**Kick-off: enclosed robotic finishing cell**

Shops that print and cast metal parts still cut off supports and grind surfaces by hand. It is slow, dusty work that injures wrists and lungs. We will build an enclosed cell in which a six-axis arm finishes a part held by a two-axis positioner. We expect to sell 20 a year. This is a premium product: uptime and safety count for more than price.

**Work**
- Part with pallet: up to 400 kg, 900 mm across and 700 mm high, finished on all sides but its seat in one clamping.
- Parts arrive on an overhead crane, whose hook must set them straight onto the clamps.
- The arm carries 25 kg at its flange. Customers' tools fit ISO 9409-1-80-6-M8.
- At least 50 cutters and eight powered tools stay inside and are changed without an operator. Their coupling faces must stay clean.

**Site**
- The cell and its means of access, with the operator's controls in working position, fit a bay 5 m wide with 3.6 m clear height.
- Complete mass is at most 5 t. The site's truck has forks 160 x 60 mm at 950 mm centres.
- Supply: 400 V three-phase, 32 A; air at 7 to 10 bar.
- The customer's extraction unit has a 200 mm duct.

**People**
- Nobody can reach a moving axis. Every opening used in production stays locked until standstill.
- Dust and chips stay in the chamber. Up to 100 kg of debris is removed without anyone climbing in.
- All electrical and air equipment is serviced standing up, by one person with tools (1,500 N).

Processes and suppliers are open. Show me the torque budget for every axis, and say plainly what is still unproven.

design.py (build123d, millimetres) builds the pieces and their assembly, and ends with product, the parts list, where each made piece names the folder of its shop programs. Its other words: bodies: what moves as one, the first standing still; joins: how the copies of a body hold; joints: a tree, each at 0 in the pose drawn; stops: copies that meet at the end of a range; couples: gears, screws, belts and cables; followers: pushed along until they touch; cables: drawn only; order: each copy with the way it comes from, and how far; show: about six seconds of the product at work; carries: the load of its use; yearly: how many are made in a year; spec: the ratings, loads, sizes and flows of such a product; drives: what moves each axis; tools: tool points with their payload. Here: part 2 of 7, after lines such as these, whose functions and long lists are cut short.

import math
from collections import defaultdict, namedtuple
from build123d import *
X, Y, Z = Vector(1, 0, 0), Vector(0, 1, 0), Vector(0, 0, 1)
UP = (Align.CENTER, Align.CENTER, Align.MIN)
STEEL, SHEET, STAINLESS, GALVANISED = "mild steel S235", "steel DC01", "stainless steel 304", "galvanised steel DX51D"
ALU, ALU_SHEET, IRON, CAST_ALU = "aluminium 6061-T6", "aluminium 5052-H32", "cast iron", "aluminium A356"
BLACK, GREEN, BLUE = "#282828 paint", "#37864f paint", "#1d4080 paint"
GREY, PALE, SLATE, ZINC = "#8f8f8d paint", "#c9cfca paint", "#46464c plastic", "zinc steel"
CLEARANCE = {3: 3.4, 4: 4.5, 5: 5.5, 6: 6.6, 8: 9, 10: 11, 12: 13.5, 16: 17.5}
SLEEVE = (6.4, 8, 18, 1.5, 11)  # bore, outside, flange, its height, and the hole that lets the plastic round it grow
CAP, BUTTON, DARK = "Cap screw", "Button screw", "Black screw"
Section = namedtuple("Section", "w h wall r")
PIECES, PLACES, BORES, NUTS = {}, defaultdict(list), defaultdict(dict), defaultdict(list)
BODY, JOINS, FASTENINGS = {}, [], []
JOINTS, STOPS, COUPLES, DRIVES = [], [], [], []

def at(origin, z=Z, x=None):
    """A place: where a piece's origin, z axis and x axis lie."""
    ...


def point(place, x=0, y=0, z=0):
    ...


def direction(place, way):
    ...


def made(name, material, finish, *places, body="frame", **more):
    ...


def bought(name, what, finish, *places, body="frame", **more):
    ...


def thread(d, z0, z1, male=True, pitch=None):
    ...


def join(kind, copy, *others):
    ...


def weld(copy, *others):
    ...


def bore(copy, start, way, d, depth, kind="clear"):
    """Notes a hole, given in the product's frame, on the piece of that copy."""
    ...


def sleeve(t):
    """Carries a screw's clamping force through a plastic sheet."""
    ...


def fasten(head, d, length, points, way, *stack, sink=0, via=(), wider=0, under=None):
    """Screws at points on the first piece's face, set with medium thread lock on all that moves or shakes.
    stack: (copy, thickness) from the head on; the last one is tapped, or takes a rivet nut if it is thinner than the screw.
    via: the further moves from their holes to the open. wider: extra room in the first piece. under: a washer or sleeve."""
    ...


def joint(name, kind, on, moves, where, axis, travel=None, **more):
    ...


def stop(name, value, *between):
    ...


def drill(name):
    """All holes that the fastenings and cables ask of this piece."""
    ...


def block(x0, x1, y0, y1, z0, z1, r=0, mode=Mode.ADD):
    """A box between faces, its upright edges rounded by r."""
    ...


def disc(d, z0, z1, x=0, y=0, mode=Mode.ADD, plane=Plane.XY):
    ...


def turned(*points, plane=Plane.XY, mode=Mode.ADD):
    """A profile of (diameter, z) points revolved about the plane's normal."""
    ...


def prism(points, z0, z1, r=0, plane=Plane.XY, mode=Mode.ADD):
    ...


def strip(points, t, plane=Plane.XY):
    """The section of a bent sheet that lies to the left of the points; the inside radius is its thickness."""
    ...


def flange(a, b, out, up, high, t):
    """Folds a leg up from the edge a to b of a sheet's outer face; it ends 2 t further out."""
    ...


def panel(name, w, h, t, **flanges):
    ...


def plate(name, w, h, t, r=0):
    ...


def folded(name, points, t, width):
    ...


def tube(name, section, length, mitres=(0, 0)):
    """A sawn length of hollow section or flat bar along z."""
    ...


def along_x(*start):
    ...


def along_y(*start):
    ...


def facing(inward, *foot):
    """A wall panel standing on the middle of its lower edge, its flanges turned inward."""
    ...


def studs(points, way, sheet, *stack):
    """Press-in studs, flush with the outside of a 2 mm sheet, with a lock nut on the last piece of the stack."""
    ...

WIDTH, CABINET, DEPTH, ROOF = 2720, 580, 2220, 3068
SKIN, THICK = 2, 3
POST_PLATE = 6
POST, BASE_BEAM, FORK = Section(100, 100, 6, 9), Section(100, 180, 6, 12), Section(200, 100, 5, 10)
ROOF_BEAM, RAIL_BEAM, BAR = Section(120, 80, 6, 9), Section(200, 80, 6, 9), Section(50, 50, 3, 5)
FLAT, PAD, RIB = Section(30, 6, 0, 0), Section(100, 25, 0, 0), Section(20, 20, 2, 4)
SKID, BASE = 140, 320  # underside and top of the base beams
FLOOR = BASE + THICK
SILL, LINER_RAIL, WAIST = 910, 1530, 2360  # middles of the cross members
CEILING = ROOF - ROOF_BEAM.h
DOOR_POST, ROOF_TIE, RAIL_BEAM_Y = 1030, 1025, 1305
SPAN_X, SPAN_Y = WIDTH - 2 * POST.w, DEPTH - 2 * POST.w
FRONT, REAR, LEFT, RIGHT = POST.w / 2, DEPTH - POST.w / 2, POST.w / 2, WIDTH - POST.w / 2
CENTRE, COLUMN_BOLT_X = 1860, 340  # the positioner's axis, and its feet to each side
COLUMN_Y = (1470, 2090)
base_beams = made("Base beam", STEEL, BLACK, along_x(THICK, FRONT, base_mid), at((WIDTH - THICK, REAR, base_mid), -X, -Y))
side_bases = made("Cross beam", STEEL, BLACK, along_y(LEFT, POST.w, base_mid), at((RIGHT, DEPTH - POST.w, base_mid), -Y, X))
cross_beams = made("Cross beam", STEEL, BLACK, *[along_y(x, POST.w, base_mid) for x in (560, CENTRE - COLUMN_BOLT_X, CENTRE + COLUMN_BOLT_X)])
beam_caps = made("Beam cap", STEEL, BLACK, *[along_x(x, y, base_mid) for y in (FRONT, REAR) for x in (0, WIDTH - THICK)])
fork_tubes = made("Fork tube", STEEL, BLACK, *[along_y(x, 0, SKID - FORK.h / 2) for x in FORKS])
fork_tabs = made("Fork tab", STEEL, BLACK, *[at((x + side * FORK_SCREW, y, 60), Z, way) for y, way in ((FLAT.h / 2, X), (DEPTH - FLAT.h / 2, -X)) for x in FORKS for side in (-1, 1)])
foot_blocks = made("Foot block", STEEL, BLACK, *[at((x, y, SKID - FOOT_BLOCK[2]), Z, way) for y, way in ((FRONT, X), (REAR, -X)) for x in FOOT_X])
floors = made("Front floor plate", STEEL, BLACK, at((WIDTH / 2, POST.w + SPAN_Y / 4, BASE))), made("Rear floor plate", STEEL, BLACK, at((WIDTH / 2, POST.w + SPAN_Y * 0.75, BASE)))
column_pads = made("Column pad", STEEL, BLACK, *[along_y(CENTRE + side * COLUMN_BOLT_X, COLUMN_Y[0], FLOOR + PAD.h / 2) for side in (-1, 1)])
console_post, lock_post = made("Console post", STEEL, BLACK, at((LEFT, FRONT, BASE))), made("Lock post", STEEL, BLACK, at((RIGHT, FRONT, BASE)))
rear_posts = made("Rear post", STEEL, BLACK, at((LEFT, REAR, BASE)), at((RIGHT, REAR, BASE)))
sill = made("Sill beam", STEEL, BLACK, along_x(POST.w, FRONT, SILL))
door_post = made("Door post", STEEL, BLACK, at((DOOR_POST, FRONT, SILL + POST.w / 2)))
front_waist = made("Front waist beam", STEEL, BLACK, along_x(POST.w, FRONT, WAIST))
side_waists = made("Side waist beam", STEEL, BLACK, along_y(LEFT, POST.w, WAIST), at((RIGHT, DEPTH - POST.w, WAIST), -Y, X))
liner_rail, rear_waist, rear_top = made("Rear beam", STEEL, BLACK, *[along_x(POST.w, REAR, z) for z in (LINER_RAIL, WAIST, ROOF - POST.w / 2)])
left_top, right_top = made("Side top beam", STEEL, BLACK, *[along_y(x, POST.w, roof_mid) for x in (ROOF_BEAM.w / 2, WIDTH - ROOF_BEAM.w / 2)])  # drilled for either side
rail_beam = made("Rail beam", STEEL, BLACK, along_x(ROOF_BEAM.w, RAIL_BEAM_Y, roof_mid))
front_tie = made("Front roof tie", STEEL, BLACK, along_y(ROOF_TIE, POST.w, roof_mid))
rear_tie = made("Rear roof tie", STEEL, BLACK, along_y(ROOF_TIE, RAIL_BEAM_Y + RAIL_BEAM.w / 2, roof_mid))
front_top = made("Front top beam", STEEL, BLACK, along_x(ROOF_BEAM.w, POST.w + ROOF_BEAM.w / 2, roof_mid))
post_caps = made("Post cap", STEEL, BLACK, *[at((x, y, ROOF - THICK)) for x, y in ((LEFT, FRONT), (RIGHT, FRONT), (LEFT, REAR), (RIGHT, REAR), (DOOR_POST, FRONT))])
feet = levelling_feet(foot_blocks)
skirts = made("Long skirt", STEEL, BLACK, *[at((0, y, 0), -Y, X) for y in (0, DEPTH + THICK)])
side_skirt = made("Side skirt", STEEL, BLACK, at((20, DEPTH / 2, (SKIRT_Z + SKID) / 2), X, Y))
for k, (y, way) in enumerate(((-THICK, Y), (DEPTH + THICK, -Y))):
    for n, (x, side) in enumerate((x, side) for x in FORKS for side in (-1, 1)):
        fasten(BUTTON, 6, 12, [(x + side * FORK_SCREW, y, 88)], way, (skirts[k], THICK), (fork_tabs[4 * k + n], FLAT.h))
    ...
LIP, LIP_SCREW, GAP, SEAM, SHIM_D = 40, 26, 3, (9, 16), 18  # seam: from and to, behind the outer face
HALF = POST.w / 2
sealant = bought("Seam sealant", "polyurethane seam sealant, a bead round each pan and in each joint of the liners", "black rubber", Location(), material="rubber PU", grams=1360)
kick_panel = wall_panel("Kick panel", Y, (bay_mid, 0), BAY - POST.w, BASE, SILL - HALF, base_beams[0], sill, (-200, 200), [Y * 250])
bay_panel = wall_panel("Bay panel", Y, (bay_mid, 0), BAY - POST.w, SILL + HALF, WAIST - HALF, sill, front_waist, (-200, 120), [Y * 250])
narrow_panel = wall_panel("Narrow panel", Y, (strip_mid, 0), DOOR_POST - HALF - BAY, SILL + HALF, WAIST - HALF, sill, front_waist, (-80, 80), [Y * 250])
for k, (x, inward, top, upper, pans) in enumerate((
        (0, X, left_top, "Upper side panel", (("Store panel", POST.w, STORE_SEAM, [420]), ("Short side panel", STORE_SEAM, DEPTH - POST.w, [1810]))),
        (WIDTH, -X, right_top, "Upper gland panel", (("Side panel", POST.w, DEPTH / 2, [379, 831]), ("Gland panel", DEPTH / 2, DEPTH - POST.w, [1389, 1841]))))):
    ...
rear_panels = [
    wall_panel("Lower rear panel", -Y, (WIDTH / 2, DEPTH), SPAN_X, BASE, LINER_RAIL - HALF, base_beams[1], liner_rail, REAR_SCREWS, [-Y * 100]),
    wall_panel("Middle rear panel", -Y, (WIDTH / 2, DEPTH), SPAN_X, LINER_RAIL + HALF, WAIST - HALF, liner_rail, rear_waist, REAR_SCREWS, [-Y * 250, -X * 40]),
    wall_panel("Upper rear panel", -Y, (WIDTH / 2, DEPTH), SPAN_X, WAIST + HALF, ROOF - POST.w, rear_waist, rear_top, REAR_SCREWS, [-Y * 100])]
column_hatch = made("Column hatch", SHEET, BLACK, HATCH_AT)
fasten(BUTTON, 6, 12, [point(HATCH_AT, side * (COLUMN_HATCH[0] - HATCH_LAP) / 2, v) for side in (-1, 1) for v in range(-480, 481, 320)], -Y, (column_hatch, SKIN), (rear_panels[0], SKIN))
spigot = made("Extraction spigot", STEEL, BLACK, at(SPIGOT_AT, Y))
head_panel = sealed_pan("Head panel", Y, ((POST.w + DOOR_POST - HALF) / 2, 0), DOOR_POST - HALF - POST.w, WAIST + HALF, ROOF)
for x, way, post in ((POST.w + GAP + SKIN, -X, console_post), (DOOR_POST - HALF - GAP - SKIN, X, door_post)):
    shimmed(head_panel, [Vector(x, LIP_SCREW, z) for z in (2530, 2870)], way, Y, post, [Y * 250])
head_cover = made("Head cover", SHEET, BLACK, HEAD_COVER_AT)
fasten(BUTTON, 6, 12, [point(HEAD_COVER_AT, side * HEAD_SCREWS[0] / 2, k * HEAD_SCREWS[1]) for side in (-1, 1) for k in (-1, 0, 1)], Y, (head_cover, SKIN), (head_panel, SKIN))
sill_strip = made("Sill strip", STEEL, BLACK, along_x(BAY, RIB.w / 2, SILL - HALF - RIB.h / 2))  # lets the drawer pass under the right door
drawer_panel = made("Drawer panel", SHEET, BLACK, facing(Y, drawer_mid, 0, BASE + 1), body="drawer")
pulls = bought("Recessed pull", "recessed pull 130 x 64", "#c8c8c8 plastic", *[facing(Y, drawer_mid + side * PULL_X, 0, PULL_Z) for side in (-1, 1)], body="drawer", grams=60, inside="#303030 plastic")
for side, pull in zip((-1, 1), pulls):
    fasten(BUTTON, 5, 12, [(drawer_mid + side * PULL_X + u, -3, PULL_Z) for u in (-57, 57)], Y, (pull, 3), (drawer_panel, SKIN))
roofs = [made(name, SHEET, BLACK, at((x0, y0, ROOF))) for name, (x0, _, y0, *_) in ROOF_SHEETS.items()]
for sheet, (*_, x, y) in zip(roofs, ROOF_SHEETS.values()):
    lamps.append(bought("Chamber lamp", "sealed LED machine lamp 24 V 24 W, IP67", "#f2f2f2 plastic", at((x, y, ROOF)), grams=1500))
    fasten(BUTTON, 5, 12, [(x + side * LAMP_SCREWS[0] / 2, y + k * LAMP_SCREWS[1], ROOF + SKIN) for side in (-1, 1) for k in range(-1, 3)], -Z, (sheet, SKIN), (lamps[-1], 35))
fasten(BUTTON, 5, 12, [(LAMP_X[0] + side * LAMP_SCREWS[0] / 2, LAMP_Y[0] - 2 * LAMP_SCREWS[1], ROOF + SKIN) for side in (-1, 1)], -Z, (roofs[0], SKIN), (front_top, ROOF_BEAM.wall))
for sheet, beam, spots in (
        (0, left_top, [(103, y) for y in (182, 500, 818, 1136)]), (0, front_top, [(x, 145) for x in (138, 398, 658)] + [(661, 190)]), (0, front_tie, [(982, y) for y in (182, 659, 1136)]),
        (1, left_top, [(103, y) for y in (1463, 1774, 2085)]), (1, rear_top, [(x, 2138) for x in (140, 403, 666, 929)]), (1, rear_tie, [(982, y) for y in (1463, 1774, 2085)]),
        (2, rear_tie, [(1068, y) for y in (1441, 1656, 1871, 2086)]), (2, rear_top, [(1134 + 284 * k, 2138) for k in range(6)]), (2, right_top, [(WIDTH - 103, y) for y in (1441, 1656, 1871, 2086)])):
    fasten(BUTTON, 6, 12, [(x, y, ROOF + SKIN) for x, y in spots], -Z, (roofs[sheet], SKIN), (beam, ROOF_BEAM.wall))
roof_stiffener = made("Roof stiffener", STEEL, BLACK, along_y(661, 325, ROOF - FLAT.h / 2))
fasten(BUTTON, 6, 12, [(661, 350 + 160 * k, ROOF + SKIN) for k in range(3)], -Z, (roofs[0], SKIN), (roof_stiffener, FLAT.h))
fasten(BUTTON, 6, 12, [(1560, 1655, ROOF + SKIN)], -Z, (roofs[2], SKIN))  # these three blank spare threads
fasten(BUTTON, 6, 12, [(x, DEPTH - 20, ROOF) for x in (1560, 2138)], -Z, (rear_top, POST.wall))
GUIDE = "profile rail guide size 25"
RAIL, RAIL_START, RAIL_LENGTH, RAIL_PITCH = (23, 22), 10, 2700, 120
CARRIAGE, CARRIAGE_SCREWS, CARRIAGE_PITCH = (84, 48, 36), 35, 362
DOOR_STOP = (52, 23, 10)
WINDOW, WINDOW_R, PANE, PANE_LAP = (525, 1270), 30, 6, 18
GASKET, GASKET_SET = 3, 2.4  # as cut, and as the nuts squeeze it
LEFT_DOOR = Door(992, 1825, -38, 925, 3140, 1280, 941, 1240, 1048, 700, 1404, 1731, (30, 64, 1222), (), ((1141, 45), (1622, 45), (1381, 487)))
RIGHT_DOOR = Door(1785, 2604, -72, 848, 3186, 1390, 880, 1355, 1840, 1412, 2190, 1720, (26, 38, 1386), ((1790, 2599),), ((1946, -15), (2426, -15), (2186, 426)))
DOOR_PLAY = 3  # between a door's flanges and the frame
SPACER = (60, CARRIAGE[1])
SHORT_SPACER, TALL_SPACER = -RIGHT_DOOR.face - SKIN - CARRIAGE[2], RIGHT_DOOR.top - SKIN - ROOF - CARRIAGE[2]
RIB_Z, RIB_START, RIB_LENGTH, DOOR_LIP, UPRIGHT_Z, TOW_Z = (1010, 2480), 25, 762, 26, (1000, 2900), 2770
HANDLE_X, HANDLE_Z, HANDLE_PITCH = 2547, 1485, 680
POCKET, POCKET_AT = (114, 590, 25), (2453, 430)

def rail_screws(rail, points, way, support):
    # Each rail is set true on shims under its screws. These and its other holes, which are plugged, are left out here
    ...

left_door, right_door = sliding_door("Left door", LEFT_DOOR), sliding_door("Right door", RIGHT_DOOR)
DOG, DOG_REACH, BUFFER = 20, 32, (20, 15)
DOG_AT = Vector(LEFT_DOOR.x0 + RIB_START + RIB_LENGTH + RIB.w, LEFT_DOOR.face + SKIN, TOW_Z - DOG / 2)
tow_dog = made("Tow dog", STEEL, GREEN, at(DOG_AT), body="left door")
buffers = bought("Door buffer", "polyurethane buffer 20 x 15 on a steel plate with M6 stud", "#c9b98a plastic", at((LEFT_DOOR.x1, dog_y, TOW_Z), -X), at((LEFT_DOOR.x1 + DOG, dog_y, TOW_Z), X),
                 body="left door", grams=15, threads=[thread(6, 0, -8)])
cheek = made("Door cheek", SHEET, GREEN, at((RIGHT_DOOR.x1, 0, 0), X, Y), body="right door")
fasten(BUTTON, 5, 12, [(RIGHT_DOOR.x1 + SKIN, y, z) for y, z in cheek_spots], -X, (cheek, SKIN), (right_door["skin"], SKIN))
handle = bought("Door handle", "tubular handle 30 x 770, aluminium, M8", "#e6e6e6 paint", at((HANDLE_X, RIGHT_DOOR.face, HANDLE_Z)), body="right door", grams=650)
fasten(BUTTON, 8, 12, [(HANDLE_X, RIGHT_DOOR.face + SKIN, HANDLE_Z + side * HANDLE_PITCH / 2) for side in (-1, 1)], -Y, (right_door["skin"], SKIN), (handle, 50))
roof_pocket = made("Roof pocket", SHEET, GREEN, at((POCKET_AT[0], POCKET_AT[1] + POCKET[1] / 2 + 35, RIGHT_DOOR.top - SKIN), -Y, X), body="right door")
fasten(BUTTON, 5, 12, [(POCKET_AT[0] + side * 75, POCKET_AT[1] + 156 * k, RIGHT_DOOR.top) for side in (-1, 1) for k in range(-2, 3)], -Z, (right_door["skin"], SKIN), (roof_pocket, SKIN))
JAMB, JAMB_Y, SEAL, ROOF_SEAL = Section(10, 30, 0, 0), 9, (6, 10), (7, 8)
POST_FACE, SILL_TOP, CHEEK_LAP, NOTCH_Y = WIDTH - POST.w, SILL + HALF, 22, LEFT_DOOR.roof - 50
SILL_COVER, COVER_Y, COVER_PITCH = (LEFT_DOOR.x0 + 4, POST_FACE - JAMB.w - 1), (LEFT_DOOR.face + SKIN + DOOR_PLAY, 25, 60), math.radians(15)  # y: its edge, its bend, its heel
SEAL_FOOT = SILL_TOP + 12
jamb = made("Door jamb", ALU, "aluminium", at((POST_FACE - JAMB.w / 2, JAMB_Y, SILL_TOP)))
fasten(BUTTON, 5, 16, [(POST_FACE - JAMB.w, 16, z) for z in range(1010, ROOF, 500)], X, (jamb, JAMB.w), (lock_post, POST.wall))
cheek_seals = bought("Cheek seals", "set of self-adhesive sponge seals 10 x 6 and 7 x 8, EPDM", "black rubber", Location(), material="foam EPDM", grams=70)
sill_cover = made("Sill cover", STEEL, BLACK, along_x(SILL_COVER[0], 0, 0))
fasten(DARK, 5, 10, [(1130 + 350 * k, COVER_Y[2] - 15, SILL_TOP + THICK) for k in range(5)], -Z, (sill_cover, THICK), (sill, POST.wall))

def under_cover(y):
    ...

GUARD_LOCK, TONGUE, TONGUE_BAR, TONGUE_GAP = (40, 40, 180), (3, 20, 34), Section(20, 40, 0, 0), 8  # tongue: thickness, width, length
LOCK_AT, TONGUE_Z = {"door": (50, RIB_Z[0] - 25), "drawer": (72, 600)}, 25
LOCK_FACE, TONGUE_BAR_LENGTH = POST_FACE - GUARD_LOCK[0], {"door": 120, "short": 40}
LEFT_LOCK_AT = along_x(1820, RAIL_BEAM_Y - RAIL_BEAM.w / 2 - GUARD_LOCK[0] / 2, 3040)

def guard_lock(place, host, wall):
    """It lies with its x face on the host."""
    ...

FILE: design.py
def lock_tongue(place, bar, thick):
    tongue = bought("Lock tongue", "tongue for guard lock, stainless", "stainless steel", place, body=BODY[bar], grams=40)
    fasten(BUTTON, 5, 12, [point(place, u, 0, TONGUE[0]) for u in (-12, 12)], -direction(place, Z), (tongue, TONGUE[0]), (bar, thick))
    return tongue


guard_locks = [guard_lock(at((LOCK_FACE + GUARD_LOCK[0] / 2, *spot)), lock_post, POST.wall) for spot in LOCK_AT.values()]
left_lock = guard_lock(LEFT_LOCK_AT, rail_beam, RAIL_BEAM.wall)
HANGER, HANGER_AT = Section(20, 20, 0, 0), point(LEFT_LOCK_AT, 0, -GUARD_LOCK[1] / 2, -TONGUE_GAP - 10)
lock_rib = made("Door rib", STEEL, GREEN, along_x(HANGER_AT.X - HANGER.w / 2 - RIB_LENGTH, HANGER_AT.Y, LEFT_DOOR.top - SKIN - RIB.w / 2), body="left door")
tongue_bars = (made("Door tongue bar", STEEL, GREEN, at((LOCK_FACE - TONGUE_GAP - TONGUE_BAR.w / 2, RIGHT_DOOR.face + SKIN + RIB.h, RIB_Z[0]), Y, X), body="right door"),
               made("Short tongue bar", STEEL, BLACK, at((LOCK_FACE + GUARD_LOCK[0] / 2, SKIN, LOCK_AT["drawer"][1] + TONGUE_Z), Y, X), body="drawer"),
               made("Tongue hanger", STEEL, GREEN, at(HANGER_AT), body="left door"))
weld(tongue_bars[0], right_door["ribs"][0])
weld(tongue_bars[1], drawer_panel)
weld(left_door["skin"], lock_rib, tongue_bars[2])
weld(tongue_bars[2], lock_rib)
tongues = [lock_tongue(at((LOCK_FACE - TONGUE_GAP, LOCK_AT["door"][0], RIB_Z[0]), X, Z), tongue_bars[0], TONGUE_BAR.w),
           lock_tongue(at((LOCK_FACE + GUARD_LOCK[0] / 2, SKIN + TONGUE_BAR_LENGTH["short"], LOCK_AT["drawer"][1] + TONGUE_Z), Y, Z), tongue_bars[1], TONGUE_BAR_LENGTH["short"]),
           lock_tongue(at(point(LEFT_LOCK_AT, z=-TONGUE_GAP), X, Z), tongue_bars[2], HANGER.w)]

# The stop button sits in a 22.5 hole (IEC 60947-5-1) of a cover on the post, and comes off with it; its contacts stand through a hole in the post.
STOP_BUTTON, STOP_HOLE, POST_COVER = (2665, -SKIN, 1365), 50, (SILL_TOP + 5, 2400)
post_cover = made("Post cover", SHEET, BLACK, facing(Y, RIGHT, -SKIN, sum(POST_COVER) / 2))
fasten(DARK, 5, 10, [(RIGHT, -SKIN, z) for z in (1000, 1290, 1440, 1900, 2360)], Y, (post_cover, SKIN), (lock_post, POST.wall))
stop_button = bought("Emergency stop button", "emergency stop button 22 mm, turn to release", "#c8321e plastic", at(STOP_BUTTON, -Y), grams=40, threads=[thread(22, -SKIN, -12)])
stop_contacts = bought("Stop contacts", "ring nut M22 x 1.5 with block of two break contacts 24 V 3 A", "#3d4145 plastic", at(STOP_BUTTON, -Y), grams=30, threads=[thread(22, -SKIN, -12, False)])
bore(post_cover, STOP_BUTTON, Y, 22.5, SKIN)
bore(lock_post, Vector(STOP_BUTTON) + Y * SKIN, Y, STOP_HOLE, POST.wall)


def rail_section(x0, x1, play=0, mode=Mode.ADD):
    w, waist, h = RAIL[0] / 2 + play, RAIL[0] / 2 - 3 + play, RAIL[1] + play
    half = [(w, 0), (w, 6 + play), (waist, 9 + play), (waist, 12 - play), (w, 15 - play), (w, h)]
    prism(half + [(-y, z) for y, z in half[::-1]], x0, x1, plane=Plane.YZ, mode=mode)


def profile_rail(name, length):
    with BuildPart() as part:
        rail_section(0, length)
        drill(name)
    return part.part


def make_door_rail():
    return profile_rail("Door rail", RAIL_LENGTH)


def make_rail_carriage():
    with BuildPart() as part:
        block(-CARRIAGE[0] / 2, CARRIAGE[0] / 2, -CARRIAGE[1] / 2, CARRIAGE[1] / 2, 6, CARRIAGE[2])
        rail_section(-CARRIAGE[0] / 2, CARRIAGE[0] / 2, 0.04, Mode.SUBTRACT)
        drill("Rail carriage")
    return part.part


SPACER_SECTION = Section(*SPACER, 0, 0)


def make_short_spacer():
    return tube("Short spacer", SPACER_SECTION, SHORT_SPACER)


def make_tall_spacer():
    return tube("Tall spacer", SPACER_SECTION, TALL_SPACER)


def make_door_stop():
    return plate("Door stop", *DOOR_STOP, 2)


def door_skin(name, door):
    w, high, deep, (front_lip, roof_lip, lip_end) = door.x1 - door.x0, door.top - door.z0, door.rear - door.face, door.lips
    start, end, tow = (58 if door is LEFT_DOOR else 6), high - roof_lip - 4, TOW_Z - door.z0
    with BuildPart() as part:
        extrude(strip([(deep, high), (0, high), (0, 2 * SKIN * bool(door.feet))], SKIN, Plane.YZ.offset(2 * SKIN)), w - 4 * SKIN, dir=X)
        flange((2 * SKIN, 0, start), (2 * SKIN, 0, end), -X, Y, front_lip, SKIN)
        flange((2 * SKIN, DOOR_LIP + 4, high), (2 * SKIN, lip_end - door.face, high), -X, -Z, roof_lip, SKIN)
        end = high - DOOR_LIP - 4
        for z0, z1 in ((start, tow - DOG / 2 - 1), (tow + DOG / 2 + 1, end)) if door is LEFT_DOOR else ((start, end),):
            flange((w - 2 * SKIN, 0, z0), (w - 2 * SKIN, 0, z1), X, Y, DOOR_LIP, SKIN)
        flange((w - 2 * SKIN, DOOR_LIP + 4, high), (w - 2 * SKIN, deep - 4, high), X, -Z, DOOR_LIP + 4, SKIN)
        for x0, x1 in door.feet:
            flange((x0 - door.x0, 0, 2 * SKIN), (x1 - door.x0, 0, 2 * SKIN), -Z, Y, -door.face - DOOR_PLAY, SKIN)
        with BuildSketch(Plane.XZ) as window:
            with Locations((door.window - door.x0, door.window_z - door.z0)):
                RectangleRounded(*WINDOW, WINDOW_R)
        extrude(window.sketch, -SKIN, mode=Mode.SUBTRACT)
        if door is RIGHT_DOOR:
            x, y = POCKET_AT[0] - door.x0, POCKET_AT[1] - door.face
            block(x - POCKET[0] / 2, x + POCKET[0] / 2, y - POCKET[1] / 2, y + POCKET[1] / 2, high - SKIN, high, 3, Mode.SUBTRACT)
        drill(name)
    return part.part


def make_left_door():
    return door_skin("Left door", LEFT_DOOR)


def make_right_door():
    return door_skin("Right door", RIGHT_DOOR)


def door_screen(name, door, *wing):
    back = door.roof + SPACER[1] / 2
    return folded(name, [(door.x0 + 2 * SKIN, back), (door.x1 - THICK, back), *wing], SKIN, door.top - SKIN - 1 - ROOF - DOOR_PLAY)


def make_left_door_screen():
    return door_screen("Left door screen", LEFT_DOOR, (LEFT_DOOR.x1 - THICK, RIGHT_DOOR.roof - SPACER[1] / 2 - 4))


def make_right_door_screen():
    return door_screen("Right door screen", RIGHT_DOOR)


def make_door_rib():
    return tube("Door rib", RIB, RIB_LENGTH)


def make_door_upright():
    return tube("Door upright", RIB, UPRIGHT_Z[1] - UPRIGHT_Z[0])


def make_tow_dog():
    neck = LEFT_DOOR.x1 - DOG_AT.X
    with BuildPart() as part:
        prism([(0, 0), (neck, 0), (neck, -DOG_REACH), (neck + DOG, -DOG_REACH), (neck + DOG, DOG), (0, DOG)], 0, DOG)
        drill("Tow dog")
    return part.part


def make_door_buffer():
    d, high = BUFFER
    with BuildPart() as part:
        turned((0, -8), (6, -8), (6, 0), (d, 0), (d, high - 2), (d - 4, high), (0, high))
    return part.part


def window_ring(name, inset, t):
    with BuildPart() as part:
        with BuildSketch():
            RectangleRounded(WINDOW[0] + 2 * PANE_LAP + 50, WINDOW[1] + 2 * PANE_LAP + 14, 10)
            RectangleRounded(WINDOW[0] - 2 * inset, WINDOW[1] - 2 * inset, WINDOW_R - inset, mode=Mode.SUBTRACT)
        extrude(amount=t)
        drill(name)
    return part.part


def make_window_gasket():
    return window_ring("Window gasket", 7, GASKET)


def make_window_frame():
    return window_ring("Window frame", -2, SKIN)


def make_window():
    return plate("Window", WINDOW[0] + 2 * PANE_LAP + 50, WINDOW[1] + 2 * PANE_LAP + 14, PANE, 10)


def make_door_cheek():
    door, roof, notch = RIGHT_DOOR, ROOF + DOOR_PLAY, ROOF + 44
    with BuildPart() as part:
        prism([(door.face, door.z0), (-40, door.z0), *[(y, under_cover(y).Y + THICK + DOOR_PLAY) for y in (-40, CHEEK_LAP)], (CHEEK_LAP, roof),
               (NOTCH_Y, roof), (NOTCH_Y + 30, notch), (door.rear, notch), (door.rear, door.top), (door.face, door.top)], 0, SKIN, 4)
        drill("Door cheek")
    return part.part


def make_door_jamb():
    return tube("Door jamb", JAMB, ROOF - SILL_TOP)


def make_cheek_seals():
    (high, wide), x = SEAL, POST_FACE - JAMB.w
    with BuildPart() as part:
        block(x - high, x, 1 - wide / 2, 1 + wide / 2, SEAL_FOOT, ROOF, 1.5)
        block(RIGHT_DOOR.x1, RIGHT_DOOR.x1 + ROOF_SEAL[0], JAMB_Y - JAMB.h / 2, NOTCH_Y, ROOF, ROOF + ROOF_SEAL[1])
    return part.part


def make_sill_cover():
    (x0, x1), (edge, bend, heel), square = SILL_COVER, COVER_Y, Vector(math.sin(COVER_PITCH), math.cos(COVER_PITCH)) * 10
    with BuildPart() as part:
        extrude(strip([under_cover(edge), under_cover(bend), (heel, SILL_TOP)], THICK), x1 - x0, dir=Z)
        notch = under_cover(-DOOR_PLAY)  # round the door post
        prism([notch + square, notch - square * 2, (heel, SILL_TOP - 20), (heel, SILL_TOP + 20)], 0, DOOR_POST + HALF + 2 - x0, mode=Mode.SUBTRACT)
        drill("Sill cover")
    return part.part


def make_post_cover():
    return plate("Post cover", POST.w - 2, POST_COVER[1] - POST_COVER[0], SKIN, 2)


def make_door_handle():
    with BuildPart() as part:
        disc(30, -385, 385, 0, -55)
        fillet(part.edges().filter_by(GeomType.CIRCLE), 4)
        for side in (-1, 1):
            disc(26, 0, 55, 0, side * HANDLE_PITCH / 2, plane=Plane.XZ)
        drill("Door handle")
    return part.part


def make_roof_pocket():
    w = POCKET[0] / 2
    return folded("Roof pocket", [(w + 32, 0), (w, 0), (w, -POCKET[2]), (-w, -POCKET[2]), (-w, 0), (-w - 32, 0)], SKIN, POCKET[1] + 70)


def make_guard_lock():
    w, deep, high = GUARD_LOCK
    slot, mouth = TONGUE[0] / 2 + 2, TONGUE[1] / 2 + 2
    with BuildPart() as part:  # its head takes a tongue from the side, from the front or from the end
        block(-w / 2, w / 2, -deep / 2, deep / 2, 0, high, 3)
        block(-w / 2, mouth, -deep / 2, mouth, TONGUE_Z - slot, TONGUE_Z + slot, mode=Mode.SUBTRACT)
        block(-mouth, mouth, -slot, slot, 0, TONGUE[2] - 4, mode=Mode.SUBTRACT)
        disc(20, deep / 2, deep / 2 + 6, 0, 110, plane=Plane((0, 0, 0), x_dir=-X, z_dir=Y))
        drill("Guard lock")
    return part.part


def make_lock_tongue():
    t, w, length = TONGUE
    with BuildPart() as part:
        block(-19, 19, -w / 2, w / 2, 0, t, 2)
        block(-t / 2, t / 2, -w / 2, w / 2, t, length)
        block(-t / 2, t / 2, -5, 5, length - 14, length - 5, mode=Mode.SUBTRACT)
        drill("Lock tongue")
    return part.part


def make_door_tongue_bar():
    return tube("Door tongue bar", TONGUE_BAR, TONGUE_BAR_LENGTH["door"])


def make_short_tongue_bar():
    return tube("Short tongue bar", TONGUE_BAR, TONGUE_BAR_LENGTH["short"])


def make_tongue_hanger():
    return tube("Tongue hanger", HANGER, LEFT_DOOR.top - SKIN - HANGER_AT.Z)


def make_emergency_stop_button():
    with BuildPart() as part:
        turned((0, -12), (22, -12), (22, 0), (32, 0), (32, 12), (20, 14), (20, 20), (40, 22), (40, 30), (28, 36), (0, 38))
    return part.part


def make_stop_contacts():
    with BuildPart() as part:
        disc(29, -14, -SKIN)
        block(-14, 14, -19, 19, -42, -14, 2)
        disc(22, -14, -SKIN, mode=Mode.SUBTRACT)
    return part.part


# ================================================================ chamber liners, chute and debris drawer

# The liners close the hopper from the bay wall to the right wall and up to the column; their joints are sealed. The cables lie behind them.
LINER, JOINT, WALL_X, COLUMN_W = 1.5, 2, 712, 576
SLOPE_FOOT, SLOPE_TOP, APRON = (1447, 840), (DEPTH - POST.w - LINER, 1440), (1328, 806)
LINER_LINE = [(SLOPE_FOOT[0] - LIP, FLOOR), (SLOPE_FOOT[0] + LINER, FLOOR), (SLOPE_FOOT[0] + LINER, SLOPE_FOOT[1]), (SLOPE_TOP[0] + LINER, SLOPE_TOP[1]), (SLOPE_TOP[0] + LINER, LINER_RAIL + 35)]
LINER_SEAM, COLUMN_X = 1427, (CENTRE - COLUMN_W / 2, CENTRE + COLUMN_W / 2)
LINERS = {"Left liner": (WALL_X + JOINT, LINER_SEAM), "Middle liner": (LINER_SEAM + JOINT, COLUMN_X[0] - JOINT), "Right liner": (COLUMN_X[1] + JOINT, POST_FACE - JOINT)}
CORNER_LINER = (POST_FACE, WIDTH - SKIN - JOINT)  # it comes off by itself, and lays the wall's grommets bare
COLUMN_NOTCH, CORNER_NOTCH = 2086, DEPTH - POST.w - GAP - SKIN - JOINT  # the y from which the slope is cut back round the column's top, and round the wall pan's flange
SLOPE_WAY = (Vector(LINER_LINE[3]) - Vector(LINER_LINE[2])).normalized()
APRON_X, KNIFE_Z = 1200, 742
HATCH_Y, HATCH_Z = (220, 1945), (1283, 2110)
DRAWER, DRAWER_X, DRAWER_Z, GUSSET, GUSSET_IN = (1324, 1320, 90), 1898, 348, (400, 360, 36), 54  # gusset: length, height, flange
SLIDE, SLIDE_Y, SLIDE_Z, SLIDE_TRAVEL, SLIDE_WEB = (19, 76, 1300), 12, 395, 940, 6
GUIDE_T, GUIDE_Y, GUIDE_LEDGE = 6, (10, 1322), 36
# Three chutes overhang the tray. The side ones: their pitch, how far they overhang, and the level of their lips.
CHUTE_PITCH, CHUTE_LAP, CHUTE_Z, CHUTE_FRONT = math.radians(25), 24, 448, 8
REAR_CHUTE = [(SLOPE_FOOT[0], 650), (SLOPE_FOOT[0], 615), (1285, 500)]


def on_chute(side, out, y=0):
    """A point on the underside of the left (-1) or right (1) chute, so far out from the tray's side."""
    return Vector(DRAWER_X + side * (DRAWER[0] / 2 + out), y, CHUTE_Z + (out + CHUTE_LAP) * math.tan(CHUTE_PITCH))


def on_slope(y, out=0):
    """A point (y, z) on the back of the liners' slope, or so far out from it toward the chamber."""
    return Vector(LINER_LINE[2]) + SLOPE_WAY * ((y - LINER_LINE[2][0]) / SLOPE_WAY.X) + Z.cross(SLOPE_WAY) * out


liners = []
for name, (x0, x1) in LINERS.items():
    liners.append(made(name, SHEET, GREY, along_x(x0, 0, 0)))
    fasten(BUTTON, 6, 12, [(x, SLOPE_FOOT[0] - 22, FLOOR + LINER) for x in (x0 + 25, x1 - 25) if abs(abs(x - CENTRE) - COLUMN_BOLT_X) > HALF], -Z, (liners[-1], LINER), (floors[1], THICK))
    fasten(BUTTON, 6, 12, [(x, SLOPE_TOP[0], LINER_RAIL) for x in (x0 + 25, x1 - 25)], Y, (liners[-1], LINER), (liner_rail, POST.wall))
corner_liner = made("Corner liner", SHEET, GREY, along_x(CORNER_LINER[0], 0, 0))
fasten(BUTTON, 6, 12, [(CORNER_LINER[0] + 25, SLOPE_FOOT[0] - 22, FLOOR + LINER)], -Z, (corner_liner, LINER), (floors[1], THICK), (side_bases[1], BASE_BEAM.wall), via=[Z * 30, -X * 400])
fasten(BUTTON, 6, 12, [(CORNER_LINER[0] + 25, SLOPE_TOP[0], LINER_RAIL)], Y, (corner_liner, LINER), (rear_posts[1], POST.wall), via=[-Y * 30, -X * 400])
fasten(BUTTON, 6, 12, [(CENTRE + side * (COLUMN_W / 2 - 40), SLOPE_FOOT[0] - 22, FLOOR + LINER) for side in (-1, 1)], -Z, (liners[1], LINER), (floors[1], THICK))
join("glue", sealant, *liners, corner_liner)
apron = made("Apron", SHEET, GREY, along_x(WALL_X + 2, 0, 0))
fasten(BUTTON, 6, 12, [(x, APRON[0] - 22, FLOOR + LINER) for x in (WALL_X + 50, APRON_X - 50)], -Z, (apron, LINER), (floors[1], THICK))
bay_wall = made("Bay wall", SHEET, GREY, facing(X, WALL_X - SKIN, DEPTH / 2, FLOOR))
for floor, ys in zip(floors, ((200, 700), (1200, 2000))):
    fasten(BUTTON, 6, 12, [(WALL_X + 22, y, FLOOR + SKIN) for y in ys], -Z, (bay_wall, SKIN), (floor, THICK), via=[Z * 100, X * 400])
header = made("Bay header", SHEET, GREY, facing(X, WALL_X, DEPTH / 2, HATCH_Z[1]))
# The header's studs lie flush on the side where the shutter slides past
studs([(WALL_X - SKIN, y, HATCH_Z[1] + 20) for y in (170, 2020)], X, bay_wall, (header, SKIN))
for y, beam in ((160, front_top), (RAIL_BEAM_Y, rail_beam)):
    fasten(BUTTON, 6, 12, [(WALL_X + LIP_SCREW, y, CEILING - SKIN)], Z, (header, SKIN), (beam, ROOF_BEAM.wall))
# Two sets of foam blocks close the bay wall against the pans and the roof, between the frame's members. From and to in x, y and z.
BAFFLES = {"Wall baffles": [(662, WALL_X, LIP, POST.w + 2, FLOOR, SILL - HALF), (680, 730, LIP, POST.w + 2, SILL + HALF, WAIST - HALF), (690, 740, SKIN, POST.w, WAIST + HALF + SKIN, ROOF - GAP - SKIN)]
           + [(704, 754, DEPTH - POST.w, DEPTH - SKIN, z0 + SKIN, z1 - GAP - SKIN) for z0, z1 in ((BASE, LINER_RAIL - HALF), (LINER_RAIL + HALF, WAIST - HALF), (WAIST + HALF, ROOF - POST.w))],
           "Roof baffles": [(700, 740, y0, y1, CEILING, ROOF) for y0, y1 in ((POST.w + ROOF_BEAM.w, RAIL_BEAM_Y - RAIL_BEAM.w / 2), (RAIL_BEAM_Y + RAIL_BEAM.w / 2, DEPTH - POST.w))]}
baffles = []
for name, hosts, grams in zip(BAFFLES, ((sill, head_panel, *rear_panels), (header,)), (2100, 550)):
    baffles.append(bought(name, "set of closed-cell EPDM foam blocks, cut to size", "black rubber", Location(), material="foam EPDM", grams=grams))
    join("glue", baffles[-1], *hosts)
chute = made("Chute", SHEET, GREY, at((0, APRON[0] - 4, 0), -Y, X))
air_knife = bought("Air knife", "air knife 1100 mm, 6 bar", "#161616 paint", at((WALL_X + LINER, 770, KNIFE_Z)), grams=2100)
fasten(CAP, 5, 20, [(WALL_X + LINER + 12, y, KNIFE_Z) for y in (330, 1030, 1150)], -X, (air_knife, 12), (chute, LINER), (bay_wall, SKIN), sink=5, wider=1)

right_chute, rear_chute = made("Right chute", SHEET, GREY, at((0, SLOPE_FOOT[0] - 2, 0), -Y, X)), made("Rear chute", SHEET, GREY, along_x(APRON_X + 2, 0, 0))
for copy, xs in zip(liners, ((1260,), (1490,), (2220, 2560))):
    fasten(BUTTON, 5, 12, [(x, SLOPE_FOOT[0] - LINER, REAR_CHUTE[0][1] - 14) for x in xs], Y, (rear_chute, LINER), (copy, LINER), wider=1)

drawer = made("Debris drawer", STAINLESS, "stainless steel", at((DRAWER_X, SKIN, DRAWER_Z)), body="drawer")
studs([(DRAWER_X + u, 0, SLIDE_Z) for u in (-550, 0, 550)], Y, drawer_panel, (drawer, LINER))
gusset_x = (DRAWER_X - DRAWER[0] / 2 + GUSSET_IN, DRAWER_X + DRAWER[0] / 2 - GUSSET_IN - GUSSET[2])
gussets = made("Drawer gusset", STAINLESS, "stainless steel", *[along_x(x, SKIN, DRAWER_Z + LINER) for x in gusset_x], body="drawer")
for x, gusset in zip(gusset_x, gussets):
    studs([(x + 20, 0, z) for z in (590, 690)], Y, drawer_panel, (gusset, LINER))
drawer_ribs = made("Drawer rib", STAINLESS, "stainless steel", *[along_x(DRAWER_X - DRAWER[0] / 2 + 4, y, DRAWER_Z - RIB.h / 2) for y in (400, 900)], body="drawer")
weld(drawer, *gussets, *drawer_ribs)
SLIDE_UNIT = "two-part ball slide 76 x 19 x 1300, 940 travel, 2200 N a pair, with end stops"
drawer_guides, slides = [], []
for side, sheet in ((-1, chute), (1, right_chute)):
    out, x = X * side, DRAWER_X + side * DRAWER[0] / 2
    drawer_guides.append(made("Drawer guide", STEEL, BLACK, at((x + side * SLIDE[0], GUIDE_Y[side > 0], FLOOR), -Y * side, out)))
    place = at((x + side * SLIDE[0], SLIDE_Y, SLIDE_Z), Y, -out)
    slides.append([bought("Slide channel", SLIDE_UNIT, ZINC, place, grams=3400), bought("Slide runner", SLIDE_UNIT, ZINC, place, body="drawer", grams=2600)])
    fasten(BUTTON, 6, 12, [point(place, -GUIDE_T, v, z) for v in (-20, 20) for z in (50, 454, 854, 1258)], -out, (drawer_guides[-1], GUIDE_T), (slides[-1][0], SLIDE_WEB), wider=1)
    fasten(BUTTON, 6, 12, [point(place, SLIDE[0] + LINER, 0, z) for z in (50, 350, 650, 900)], out, (drawer, LINER), (slides[-1][1], 11), wider=1, via=[Y * 370, -out * 250, Z * 100, -Y * 120])
    down = Vector(side * math.sin(CHUTE_PITCH), 0, -math.cos(CHUTE_PITCH))
    fasten(BUTTON, 5, 12, [on_chute(side, SLIDE[0] + 20, sum(GUIDE_Y) / 2 + v) - down * LINER for v in (-500, 0, 500)], down, (sheet, LINER), (drawer_guides[-1], GUIDE_T), wider=1)
weld(floors[0], *drawer_guides, base_beams[0])
joint("drawer", "slide", "frame", "drawer", (DRAWER_X, DRAWER[1] / 2, SLIDE_Z), -Y, [0, SLIDE_TRAVEL], after={"console arm": -90})
for end in (0, SLIDE_TRAVEL):
    stop("drawer", end, *slides[0][::-1])


def liner(name, span, notch=None):
    """notch: from and to in x, and the y on the slope from which it runs out to the top."""
    with BuildPart() as part:
        extrude(strip(LINER_LINE, LINER), span[1] - span[0], dir=Z)
        if notch:
            x0, x1, y = notch
            prism([on_slope(y, 10), on_slope(y, -10), (DEPTH, SLOPE_TOP[1]), (DEPTH, WAIST), (y - 10, WAIST)], x0 - span[0], x1 - span[0], mode=Mode.SUBTRACT)
        drill(name)
    return part.part


def make_left_liner():
    return liner("Left liner", LINERS["Left liner"])


def make_middle_liner():
    x0, x1 = span = LINERS["Middle liner"]
    with BuildPart() as part:  # its foot runs on across the column's front, as an apron
        add(liner("Middle liner", span, (HOOD_X[0] - JOINT, CENTRE, COLUMN_NOTCH)))
        extrude(strip([*LINER_LINE[:3], on_slope(COLUMN_Y[0] - JOINT)], LINER, Plane.XY.offset(x1 - x0)), COLUMN_X[1] - x1, dir=Z)
        drill("Middle liner")
    return part.part


def make_right_liner():
    return liner("Right liner", LINERS["Right liner"], (CENTRE, HOOD_X[1] + JOINT, COLUMN_NOTCH))


def make_corner_liner():
    return liner("Corner liner", CORNER_LINER, (WIDTH - LIP - JOINT, WIDTH, CORNER_NOTCH))


def liner_beads():
    foot, front, across_x = LINER_LINE[:3], COLUMN_Y[0], Plane.YZ
    for x, line in ((WALL_X, LINER_LINE[1:]), (LINER_SEAM, LINER_LINE), (POST_FACE - JOINT, LINER_LINE), (CORNER_LINER[1], [*foot, on_slope(CORNER_NOTCH)]),
                    (COLUMN_X[0] - JOINT, [on_slope(front - JOINT), on_slope(COLUMN_NOTCH)]), (COLUMN_X[1], [*foot, on_slope(COLUMN_NOTCH)])):
        extrude(strip(line, LINER, across_x.offset(x)), JOINT, dir=X)
    prism([on_slope(front - JOINT), on_slope(front), on_slope(front) + (0, 6), on_slope(front - JOINT, LINER)], *COLUMN_X, plane=across_x)
    for x in (HOOD_X[0] - JOINT, HOOD_X[1]):
        prism([on_slope(COLUMN_NOTCH), *LINER_LINE[3:], (SLOPE_TOP[0], LINER_LINE[4][1]), (SLOPE_TOP[0], COLUMN_TOP + LINER), (COLUMN_NOTCH - 1, COLUMN_TOP + LINER), on_slope(COLUMN_NOTCH, LINER)], x, x + JOINT, plane=across_x)
    back = CORNER_NOTCH + JOINT
    prism([on_slope(CORNER_NOTCH), on_slope(back), on_slope(back) + (0, 6), on_slope(CORNER_NOTCH, LINER)], WIDTH - LIP - JOINT, CORNER_LINER[1], plane=across_x)


def make_apron():
    return folded("Apron", [(APRON[0] - LIP, FLOOR), (APRON[0] + LINER, FLOOR), (APRON[0] + LINER, APRON[1]), (SLOPE_FOOT[0] - 2, SLOPE_FOOT[1] - 6)], LINER, APRON_X - WALL_X - 2)


def make_bay_wall():
    high = HATCH_Z[1] + 40 - FLOOR
    with BuildPart() as part:
        block(2 - SPAN_Y / 2, SPAN_Y / 2 - 2, 2 * SKIN, high, 0, SKIN)
        for y0, y1 in ((POST.w + 2, APRON[0] - 60), (SLOPE_FOOT[0] + 20, DEPTH - POST.w - 2)):
            flange((y0 - DEPTH / 2, 2 * SKIN, 0), (y1 - DEPTH / 2, 2 * SKIN, 0), -Y, Z, LIP, SKIN)
        block(HATCH_Y[0] - DEPTH / 2, HATCH_Y[1] - DEPTH / 2, HATCH_Z[0] - FLOOR, high + 20, 0, SKIN, 10, Mode.SUBTRACT)
        drill("Bay wall")
    return part.part


def make_bay_header():
    return panel("Bay header", SPAN_Y - 4, CEILING - HATCH_Z[1], SKIN, top=LIP)


def make_baffles(name):
    with BuildPart() as part:
        for sizes in BAFFLES[name]:
            block(*sizes)
        fillet(part.edges().filter_by(Axis.X), SKIN)
        drill(name)
    return part.part


def make_chute():
    top, lip = on_chute(-1, DRAWER_X - DRAWER[0] / 2 - WALL_X), on_chute(-1, -CHUTE_LAP)
    return folded("Chute", [(WALL_X, KNIFE_Z + 30), (top.X, top.Z), (lip.X, lip.Z)], LINER, APRON[0] - 4 - CHUTE_FRONT)


def make_right_chute():
    lip, top = on_chute(1, -CHUTE_LAP), on_chute(1, WIDTH - 3 * SKIN - DRAWER_X - DRAWER[0] / 2)
    along, seam = (top - lip).normalized(), SLOPE_FOOT[0] - 2 - DEPTH / 2
    with BuildPart() as part:
        with BuildSketch(Plane((lip.X, lip.Z, 0), x_dir=(along.X, along.Z, 0), z_dir=(-along.Z, along.X, 0))) as outline:
            Rectangle((top - lip).length, SLOPE_FOOT[0] - POST.w - 8, align=(Align.MIN, Align.MAX))
            with Locations(((top - lip).length, -seam)):  # round the wall pans' flanges
                Rectangle(2 * LIP + 4, 20, mode=Mode.SUBTRACT)
        extrude(outline.sketch, LINER)
        drill("Right chute")
    return part.part


def make_rear_chute():
    return folded("Rear chute", REAR_CHUTE[::-1], LINER, LINERS["Right liner"][1] - APRON_X - 2)


def make_air_knife():
    with BuildPart() as part:
        block(0, 12, -550, 550, -28, 28)
        block(9, 12, -530, 530, -22, -20, mode=Mode.SUBTRACT)
        drill("Air knife")
    return part.part


def make_drawer_guide():
    knee = on_chute(1, SLIDE[0]).Z - FLOOR
    return folded("Drawer guide", [(GUIDE_LEDGE * math.cos(CHUTE_PITCH), knee + GUIDE_LEDGE * math.sin(CHUTE_PITCH)), (0, knee), (0, 0)], GUIDE_T, GUIDE_Y[1] - GUIDE_Y[0])


def runner_section(play, z0, z1, mode=Mode.ADD):
    block(SLIDE_WEB + 2 - play, 14 + play, -32 - play, 32 + play, z0, z1, mode=mode)
    block(14, SLIDE[0], -21 - play, 21 + play, z0, z1, mode=mode)


def make_slide_channel():
    _, high, length = SLIDE
    with BuildPart() as part:  # without its balls and cage
        block(0, 17, -high / 2, high / 2, 0, length)
        runner_section(0.05, 0, length - 5, Mode.SUBTRACT)
        block(SLIDE_WEB, SLIDE_WEB + 2, -11, 11, length - 25 - SLIDE_TRAVEL, length - 5, mode=Mode.SUBTRACT)
        drill("Slide channel")
    return part.part


def make_slide_runner():
    length = SLIDE[2]
    with BuildPart() as part:
        runner_section(0, 0, length - 5)
        block(SLIDE_WEB + 0.2, SLIDE_WEB + 2, -10, 10, length - 25, length - 5)  # the lug of its end stop
        drill("Slide runner")
    return part.part


def make_drawer_rib():
    return tube("Drawer rib", RIB, DRAWER[0] - 8)


def make_drawer_gusset():
    (length, high, wide), lap = GUSSET, DRAWER[2]
    with BuildPart() as part:
        prism([(4 * LINER, 0), (length, 0), (length, lap), (40, high), (2 * LINER, high), (2 * LINER, lap), (4 * LINER, lap)], 0, LINER)
        flange((2 * LINER, lap + 1, 0), (2 * LINER, high, 0), -X, Z, wide, LINER)
        drill("Drawer gusset")
    return part.part


def make_debris_drawer():
    return panel("Debris drawer", *DRAWER[:2], LINER, **dict.fromkeys(("left", "right", "bottom", "top"), DRAWER[2]))


# ================================================================ tool store behind a lifting shutter, and docks on the right wall

RACK_X, RACK_Y, RACK_Z, HEAD_DOCK = 500, (654, 1630), 1300, (1735, 1450)  # the measuring head's dock: y, z
RACK, POCKET_PITCH, POCKET_D, POCKET_ROWS, POCKET_COUNT = (320, 860, 15), 60, 24, (-130, -70, 70, 130), 14
DOCK, DOCK_THROAT, DOCK_REACH, DOCK_SEAT = (290, 150, 15), 84, 225, (104.5, 3)
# A dock holds its tool 170 from the beam, so that the wrist clears wall and open lid. The pin on its tine turns module and spindle along the wall.
WALL_DOCK_X, STORE_DOCK_X, DOCKED = POST_FACE - 170, 625, Pos(DOCK_REACH, 0, DOCK[2] - DOCK_SEAT[1]) * Rot(0, 0, -90)
MODULE, DOCK_PIN = (74, 20), (8, 16, 64)  # a changer plate's air and electric module: reach, half width; the pin that goes into it: diameter, length, radius
DOCK_Y = [380] + [700 + 165 * k for k in range(8)]  # the first is the spindle's
SHUTTER_X, SHUTTER_Y, SHUTTER_Z, SHUTTER_LIFT = 660, (175, 2095), (1250, 2130), 850  # raised, it clears the forearm at the measuring head's dock
CYLINDER_AT = (655, 450)

rack_posts = made("Rack post", STEEL, BLACK, *[at((RACK_X, y, FLOOR)) for y in RACK_Y])
rack_caps = made("Rack post cap", STEEL, BLACK, *[at((RACK_X, y, ROOF - POST_PLATE)) for y in RACK_Y])
rack_beam = made("Rack beam", STEEL, BLACK, along_y(RACK_X, RACK_Y[0] + BAR.w / 2, RACK_Z - BAR.h / 2))
dock_beam = made("Dock beam", STEEL, BLACK, along_y(RACK_X, RACK_Y[1] + BAR.w / 2, HEAD_DOCK[1] - BAR.h / 2))
shutter_posts = made("Shutter post", STEEL, BLACK, *[at((SHUTTER_X - BAR.w / 2, y, FLOOR)) for y in SHUTTER_Y])
weld(dock_beam, rack_posts[1])
for k in range(2):
    weld(rack_posts[k], floors[k], rack_caps[k], rack_beam)
    weld(shutter_posts[k], floors[k], (front_top, rear_waist)[k])
    fasten(BUTTON, 6, 12, [(RACK_X, RACK_Y[k], ROOF + SKIN)], -Z, (roofs[k], SKIN), (rack_caps[k], POST_PLATE))

RACK_AT = at((RACK_X, sum(RACK_Y) / 2, RACK_Z))
rack = made("Tool rack", "acetal (POM)", "white plastic", RACK_AT)
for v in (-380, 0, 380):
    bore(rack, point(RACK_AT, 0, v, RACK[2]), -Z, SLEEVE[2] + 2, RACK[2] - PANE, "sink")
    fasten(CAP, 6, 20, [point(RACK_AT, 0, v, PANE)], -Z, (rack, PANE), (rack_beam, BAR.wall), under=sleeve(PANE), via=[Z * 20])
holders = bought("Tool holder", "ISO 20 holder with ER16 collet and carbide burr", "steel",
                 *[RACK_AT * Pos(u, (k - (POCKET_COUNT - 1) / 2) * POCKET_PITCH, RACK[2]) for u in POCKET_ROWS[2:] for k in range(0, POCKET_COUNT, 3)], grams=190)
for holder in holders:
    join("rests", holder, rack)
docks = []
for place, support, screws in ([(at((WALL_DOCK_X + DOCK_REACH, y, WAIST + HALF), Z, -X), (side_waists[1], POST.wall), 15) for y in DOCK_Y]
                               + [(at((STORE_DOCK_X - DOCK_REACH, *HEAD_DOCK)), (dock_beam, BAR.wall), RACK_X - STORE_DOCK_X + DOCK_REACH)]):
    docks.append(made("Effector dock", ALU, "aluminium", place))
    fasten(CAP, 6, 25, [point(place, screws, v, DOCK[2]) for v in (-40, 40)], -Z, (docks[-1], DOCK[2]), support)
    spot = point(place * DOCKED, -DOCK_PIN[2], 0, DOCK_SEAT[1])
    pin = bought("Dowel 8x16", "ISO2338 8x16", "steel", at(spot - Z * DOCK_PIN[1] / 2))
    bore(docks[-1], spot, -Z, DOCK_PIN[0], DOCK[2] + 5, "pin")
    join("press", pin, docks[-1])
    FASTENINGS.append(({docks[-1]}, {"put": [pin], "from": Z, "travel": 15}))
effectors = []
for k, (name, what, grams) in {1: ("Air chisel", "heavy air chisel on changer plate, 6 bar", 4800), 2: ("Air hammer", "fine air hammer on changer plate, 6 bar", 2600),
                               3: ("Nippers", "air nippers on changer plate, 6 bar", 3400), 4: ("Belt grinder", "air belt grinder on changer plate, 6 bar", 3900),
                               5: ("Angle grinder", "air angle grinder 125 on changer plate, 6 bar", 3600), 9: ("Measuring head", "structured-light measuring head on changer plate", 2900)}.items():
    effectors.append(bought(name, what, "#55595e paint", PLACES["Effector dock"][k] * DOCKED, grams=grams))
    join("rests", effectors[-1], docks[k])
# A lid keeps dust off the parked changer plates in the chamber, and swings up for a change.
LID, LID_AXIS, LID_Y, LID_HUB = (275, 55, 45), Vector(2640, 0, 2480), (DOCK_Y[0] - 85, DOCK_Y[-1] + 85), (36, 11)  # lid: width, front lip, end lips
LID_DRIVE, LID_IDLER = "pneumatic rotary actuator 90 degrees, 10 N m at 6 bar, with flange and end switches", "pivot block with sealed bearing and flange"
dock_lid = made("Dock lid", ALU_SHEET, GREY, at((LID_AXIS.X + 20, sum(LID_Y) / 2, LID_AXIS.Z + 20), -Z, -Y), body="dock lid")
LID_TUBE, LID_TUBE_LENGTH = Section(25, 25, 2, 3), LID_Y[1] - LID_Y[0] - 4 * SKIN  # carries the actuator's torque to the far end
lid_tube = made("Lid tube", ALU, GREY, along_y(LID_AXIS.X - 36, LID_Y[0] + 2 * SKIN, LID_AXIS.Z + 20 - SKIN - LID_TUBE.h / 2), body="dock lid")
weld(dock_lid, lid_tube)
lid_units = []
for name, what, y, way, length in (("Lid actuator", LID_DRIVE, LID_Y[1], -Y, 70), ("Lid pivot", LID_IDLER, LID_Y[0], Y, 30)):
    place = at(LID_AXIS + Y * y, way, Z)
    lid_units.append([bought(name, what, "aluminium", place, grams=18 * length), bought(name + " flange", what, "steel", place, body="dock lid", grams=100)])
    fasten(CAP, 6, 20, [Vector(x, y, WAIST + HALF + 10) - way * (LID_HUB[1] + length + 14) for x in (LID_AXIS.X, LID_AXIS.X + 18)], -Z, (lid_units[-1][0], 10), (side_waists[1], POST.wall), via=[Z * 120, -X * 300])
    fasten(BUTTON, 5, 12, [point(place, 0, v, SKIN) for v in (-12, 12)], -way, (dock_lid, SKIN), (lid_units[-1][1], LID_HUB[1]))
joint("dock lid", "hinge", "frame", "dock lid", LID_AXIS + Y * LID_Y[0], Y, [0, 90])
DRIVES.append({"joint": "dock lid", "by": lid_units[0], "rated": 8, "peak": 10, "speed": 60})

pane_x = SHUTTER_X + CARRIAGE[2]
shutter = made("Shutter", "PC", "#77799a plastic", facing(X, pane_x, sum(SHUTTER_Y) / 2, sum(SHUTTER_Z) / 2), body="shutter")
shutter_rails, shutter_carriages = [], []
for y, post in zip(SHUTTER_Y, shutter_posts):
    shutter_rails.append(bought("Shutter rail", GUIDE, "steel", at((SHUTTER_X, y, SHUTTER_Z[0]), X, Z), grams=5400))
    rail_screws(shutter_rails[-1], [(SHUTTER_X + RAIL[1], y, SHUTTER_Z[0] + 130 + 3 * RAIL_PITCH * k) for k in range(5)], -X, (post, BAR.wall))
    for z in (SHUTTER_Z[0] + 120, SHUTTER_Z[1] - 120):
        place = at((SHUTTER_X, y, z), X, Z)
        shutter_carriages.append(bought("Rail carriage", GUIDE, "steel", place, body="shutter"))
        fasten(BUTTON, 6, 16, [point(place, side * CARRIAGE_SCREWS / 2, math.copysign(CARRIAGE_SCREWS / 2, y - DEPTH / 2), CARRIAGE[2] + PANE) for side in (-1, 1)], -X, (shutter, PANE), (shutter_carriages[-1], 24), under=sleeve(PANE))
LIFTER = f"pneumatic cylinder ISO 15552, bore 40, stroke {SHUTTER_LIFT}, 6 bar, with rear flange, end switches and pilot check valves"
CYLINDER_FOOT, CYLINDER_BOLTS, ROD_THREAD, ROD_NUT = (54, 90, 10), (36, 72), 24, 6
BARREL_END = CYLINDER_FOOT[2] + 105 + SHUTTER_LIFT
ROD_SHOULDER = BARREL_END + 30
SHUTTER_BLOCK, BLOCK_Z, BLOCK_H = Section(70, 80, 0, 0), FLOOR + ROD_SHOULDER + ROD_NUT, ROD_THREAD - 2 * ROD_NUT
cylinder = bought("Shutter cylinder", LIFTER, "aluminium", at((*CYLINDER_AT, FLOOR)), grams=2900)
rod = bought("Shutter rod", LIFTER, "chrome", at((*CYLINDER_AT, FLOOR)), body="shutter", grams=1500, threads=[thread(12, ROD_SHOULDER, ROD_SHOULDER + ROD_THREAD, pitch=1.25)])
fasten(CAP, 8, 25, [(CYLINDER_AT[0] + i * CYLINDER_BOLTS[0] / 2, CYLINDER_AT[1] + j * CYLINDER_BOLTS[1] / 2, FLOOR + CYLINDER_FOOT[2]) for i in (-1, 1) for j in (-1, 1)], -Z, (cylinder, CYLINDER_FOOT[2]), (floors[0], THICK))
shutter_block = made("Shutter block", STEEL, ZINC, at((pane_x - SHUTTER_BLOCK.w / 2, CYLINDER_AT[1], BLOCK_Z)), body="shutter")
rod_nuts = bought("Rod nut", "ISO4035 M12x1.25", ZINC, *[at((*CYLINDER_AT, z)) for z in (BLOCK_Z - ROD_NUT, BLOCK_Z + BLOCK_H)], body="shutter")

bore(shutter_block, (*CYLINDER_AT, BLOCK_Z), Z, CLEARANCE[12], BLOCK_H)
fasten(BUTTON, 6, 16, [(pane_x + PANE, CYLINDER_AT[1] + v, BLOCK_Z + BLOCK_H / 2) for v in (-25, 25)], -X, (shutter, PANE), (shutter_block, SHUTTER_BLOCK.w), under=sleeve(PANE))
joint("shutter", "slide", "frame", "shutter", (*CYLINDER_AT, SHUTTER_Z[0]), Z, [0, SHUTTER_LIFT])
stop("shutter", 0, rod, cylinder)
stop("shutter", SHUTTER_LIFT, rod, cylinder)
DRIVES.append({"joint": "shutter", "by": [cylinder, rod], "rated": 630, "peak": 750, "speed": 400})


def make_rack_post():
    return tube("Rack post", BAR, ROOF - POST_PLATE - FLOOR)


def make_rack_post_cap():
    return plate("Rack post cap", BAR.w, BAR.h, POST_PLATE, BAR.r)


def make_rack_beam():
    return tube("Rack beam", BAR, RACK_Y[1] - RACK_Y[0] - BAR.w)


def make_dock_beam():
    return tube("Dock beam", BAR, HEAD_DOCK[0] + DOCK[1] / 2 - RACK_Y[1] - BAR.w / 2)


def make_shutter_post():
    return tube("Shutter post", BAR, CEILING - FLOOR)


def make_tool_rack():
    with BuildPart() as part:
        block(-RACK[0] / 2, RACK[0] / 2, -RACK[1] / 2, RACK[1] / 2, 0, RACK[2], 8)
        with Locations(*[(u, 0, 0) for u in POCKET_ROWS]), GridLocations(0, POCKET_PITCH, 1, POCKET_COUNT):
            Cylinder(POCKET_D / 2, RACK[2], align=UP, mode=Mode.SUBTRACT)
        drill("Tool rack")
    return part.part


def make_tool_holder():
    with BuildPart() as part:  # ISO 20 taper, 7:24, with z = 0 at the underside of its flange
        turned((0, 46), (7, 46), (7, 43), (5, 42), (5, 41), (12.6, 41), (22.2, 8), (33, 8), (33, 0), (22, 0), (22, -34), (6, -34), (6, -58), (10, -60), (10, -72), (0, -78))
    return part.part


def dock_blank():
    with BuildPart() as part:
        with BuildSketch() as outline:
            with Locations((DOCK[0] / 2, 0)):
                Rectangle(*DOCK[:2])
            with Locations((DOCK_REACH + DOCK[0] / 2, 0)):
                SlotCenterToCenter(DOCK[0], DOCK_THROAT, mode=Mode.SUBTRACT)
            fillet(outline.vertices().filter_by(lambda v: v.X < 1 or v.X > DOCK[0] - 1), 6)
        extrude(amount=DOCK[2])
    return part.part


def make_effector_dock():
    with BuildPart() as part:
        add(dock_blank())
        disc(DOCK_SEAT[0], DOCK[2] - DOCK_SEAT[1], DOCK[2], DOCK_REACH, mode=Mode.SUBTRACT)  # the changer plate's seat
        drill("Effector dock")
    return part.part


def make_dock_lid():
    wide, front, ends = LID
    return panel("Dock lid", LID_Y[1] - LID_Y[0], wide, SKIN, left=ends, right=ends, top=front)


def make_lid_tube():
    return tube("Lid tube", LID_TUBE, LID_TUBE_LENGTH)


def lid_shaft(play, mode=Mode.ADD):
    d, high = LID_HUB
    turned((0, -30 - play), (20 + 2 * play, -30 - play), (20 + 2 * play, -22 + play), (14 + 2 * play, -22 + play), (14 + 2 * play, -high), (d, -high), (d, 0), (0, 0), mode=mode)


def lid_block(name, length):
    """A body round the lid's axis, with a foot behind it."""
    front, foot = -LID_HUB[1] - 1, WAIST + HALF - LID_AXIS.Z
    with BuildPart() as part:
        block(foot, 28, -28, 28, front - length, front, 3)
        block(foot, foot + 10, -28, 28, front - length - 26, front)
        lid_shaft(0.03, Mode.SUBTRACT)
        drill(name)
    return part.part


def lid_flange(name):
    with BuildPart() as part:
        lid_shaft(0)
        drill(name)
    return part.part


def make_lid_actuator():
    return lid_block("Lid actuator", 70)


def make_lid_actuator_flange():
    return lid_flange("Lid actuator flange")


def make_lid_pivot():
    return lid_block("Lid pivot", 30)


def make_lid_pivot_flange():
    return lid_flange("Lid pivot flange")


def changer_plate():
    turned((0, 4), (41, 4), (41, 24), (104, 24), (104, 0), (82, 0), (82, -24), (0, -24))
    block(-MODULE[0], -48, -MODULE[1], MODULE[1], 4, 24)
    disc(DOCK_PIN[0] + 0.2, 4, 16, -DOCK_PIN[2], mode=Mode.SUBTRACT)


def make_air_chisel():
    with BuildPart() as part:
        changer_plate()
        turned((0, -24), (62, -24), (62, -130), (44, -140), (44, -165), (14, -165), (14, -215), (0, -215))
        prism([(-7, -215), (7, -215), (0.5, -245), (-0.5, -245)], -8, 8, plane=Plane.XZ)
    return part.part


def make_air_hammer():
    with BuildPart() as part:
        changer_plate()
        turned((0, -24), (36, -24), (36, -140), (20, -155), (6, -155), (6, -205), (0, -220))
    return part.part
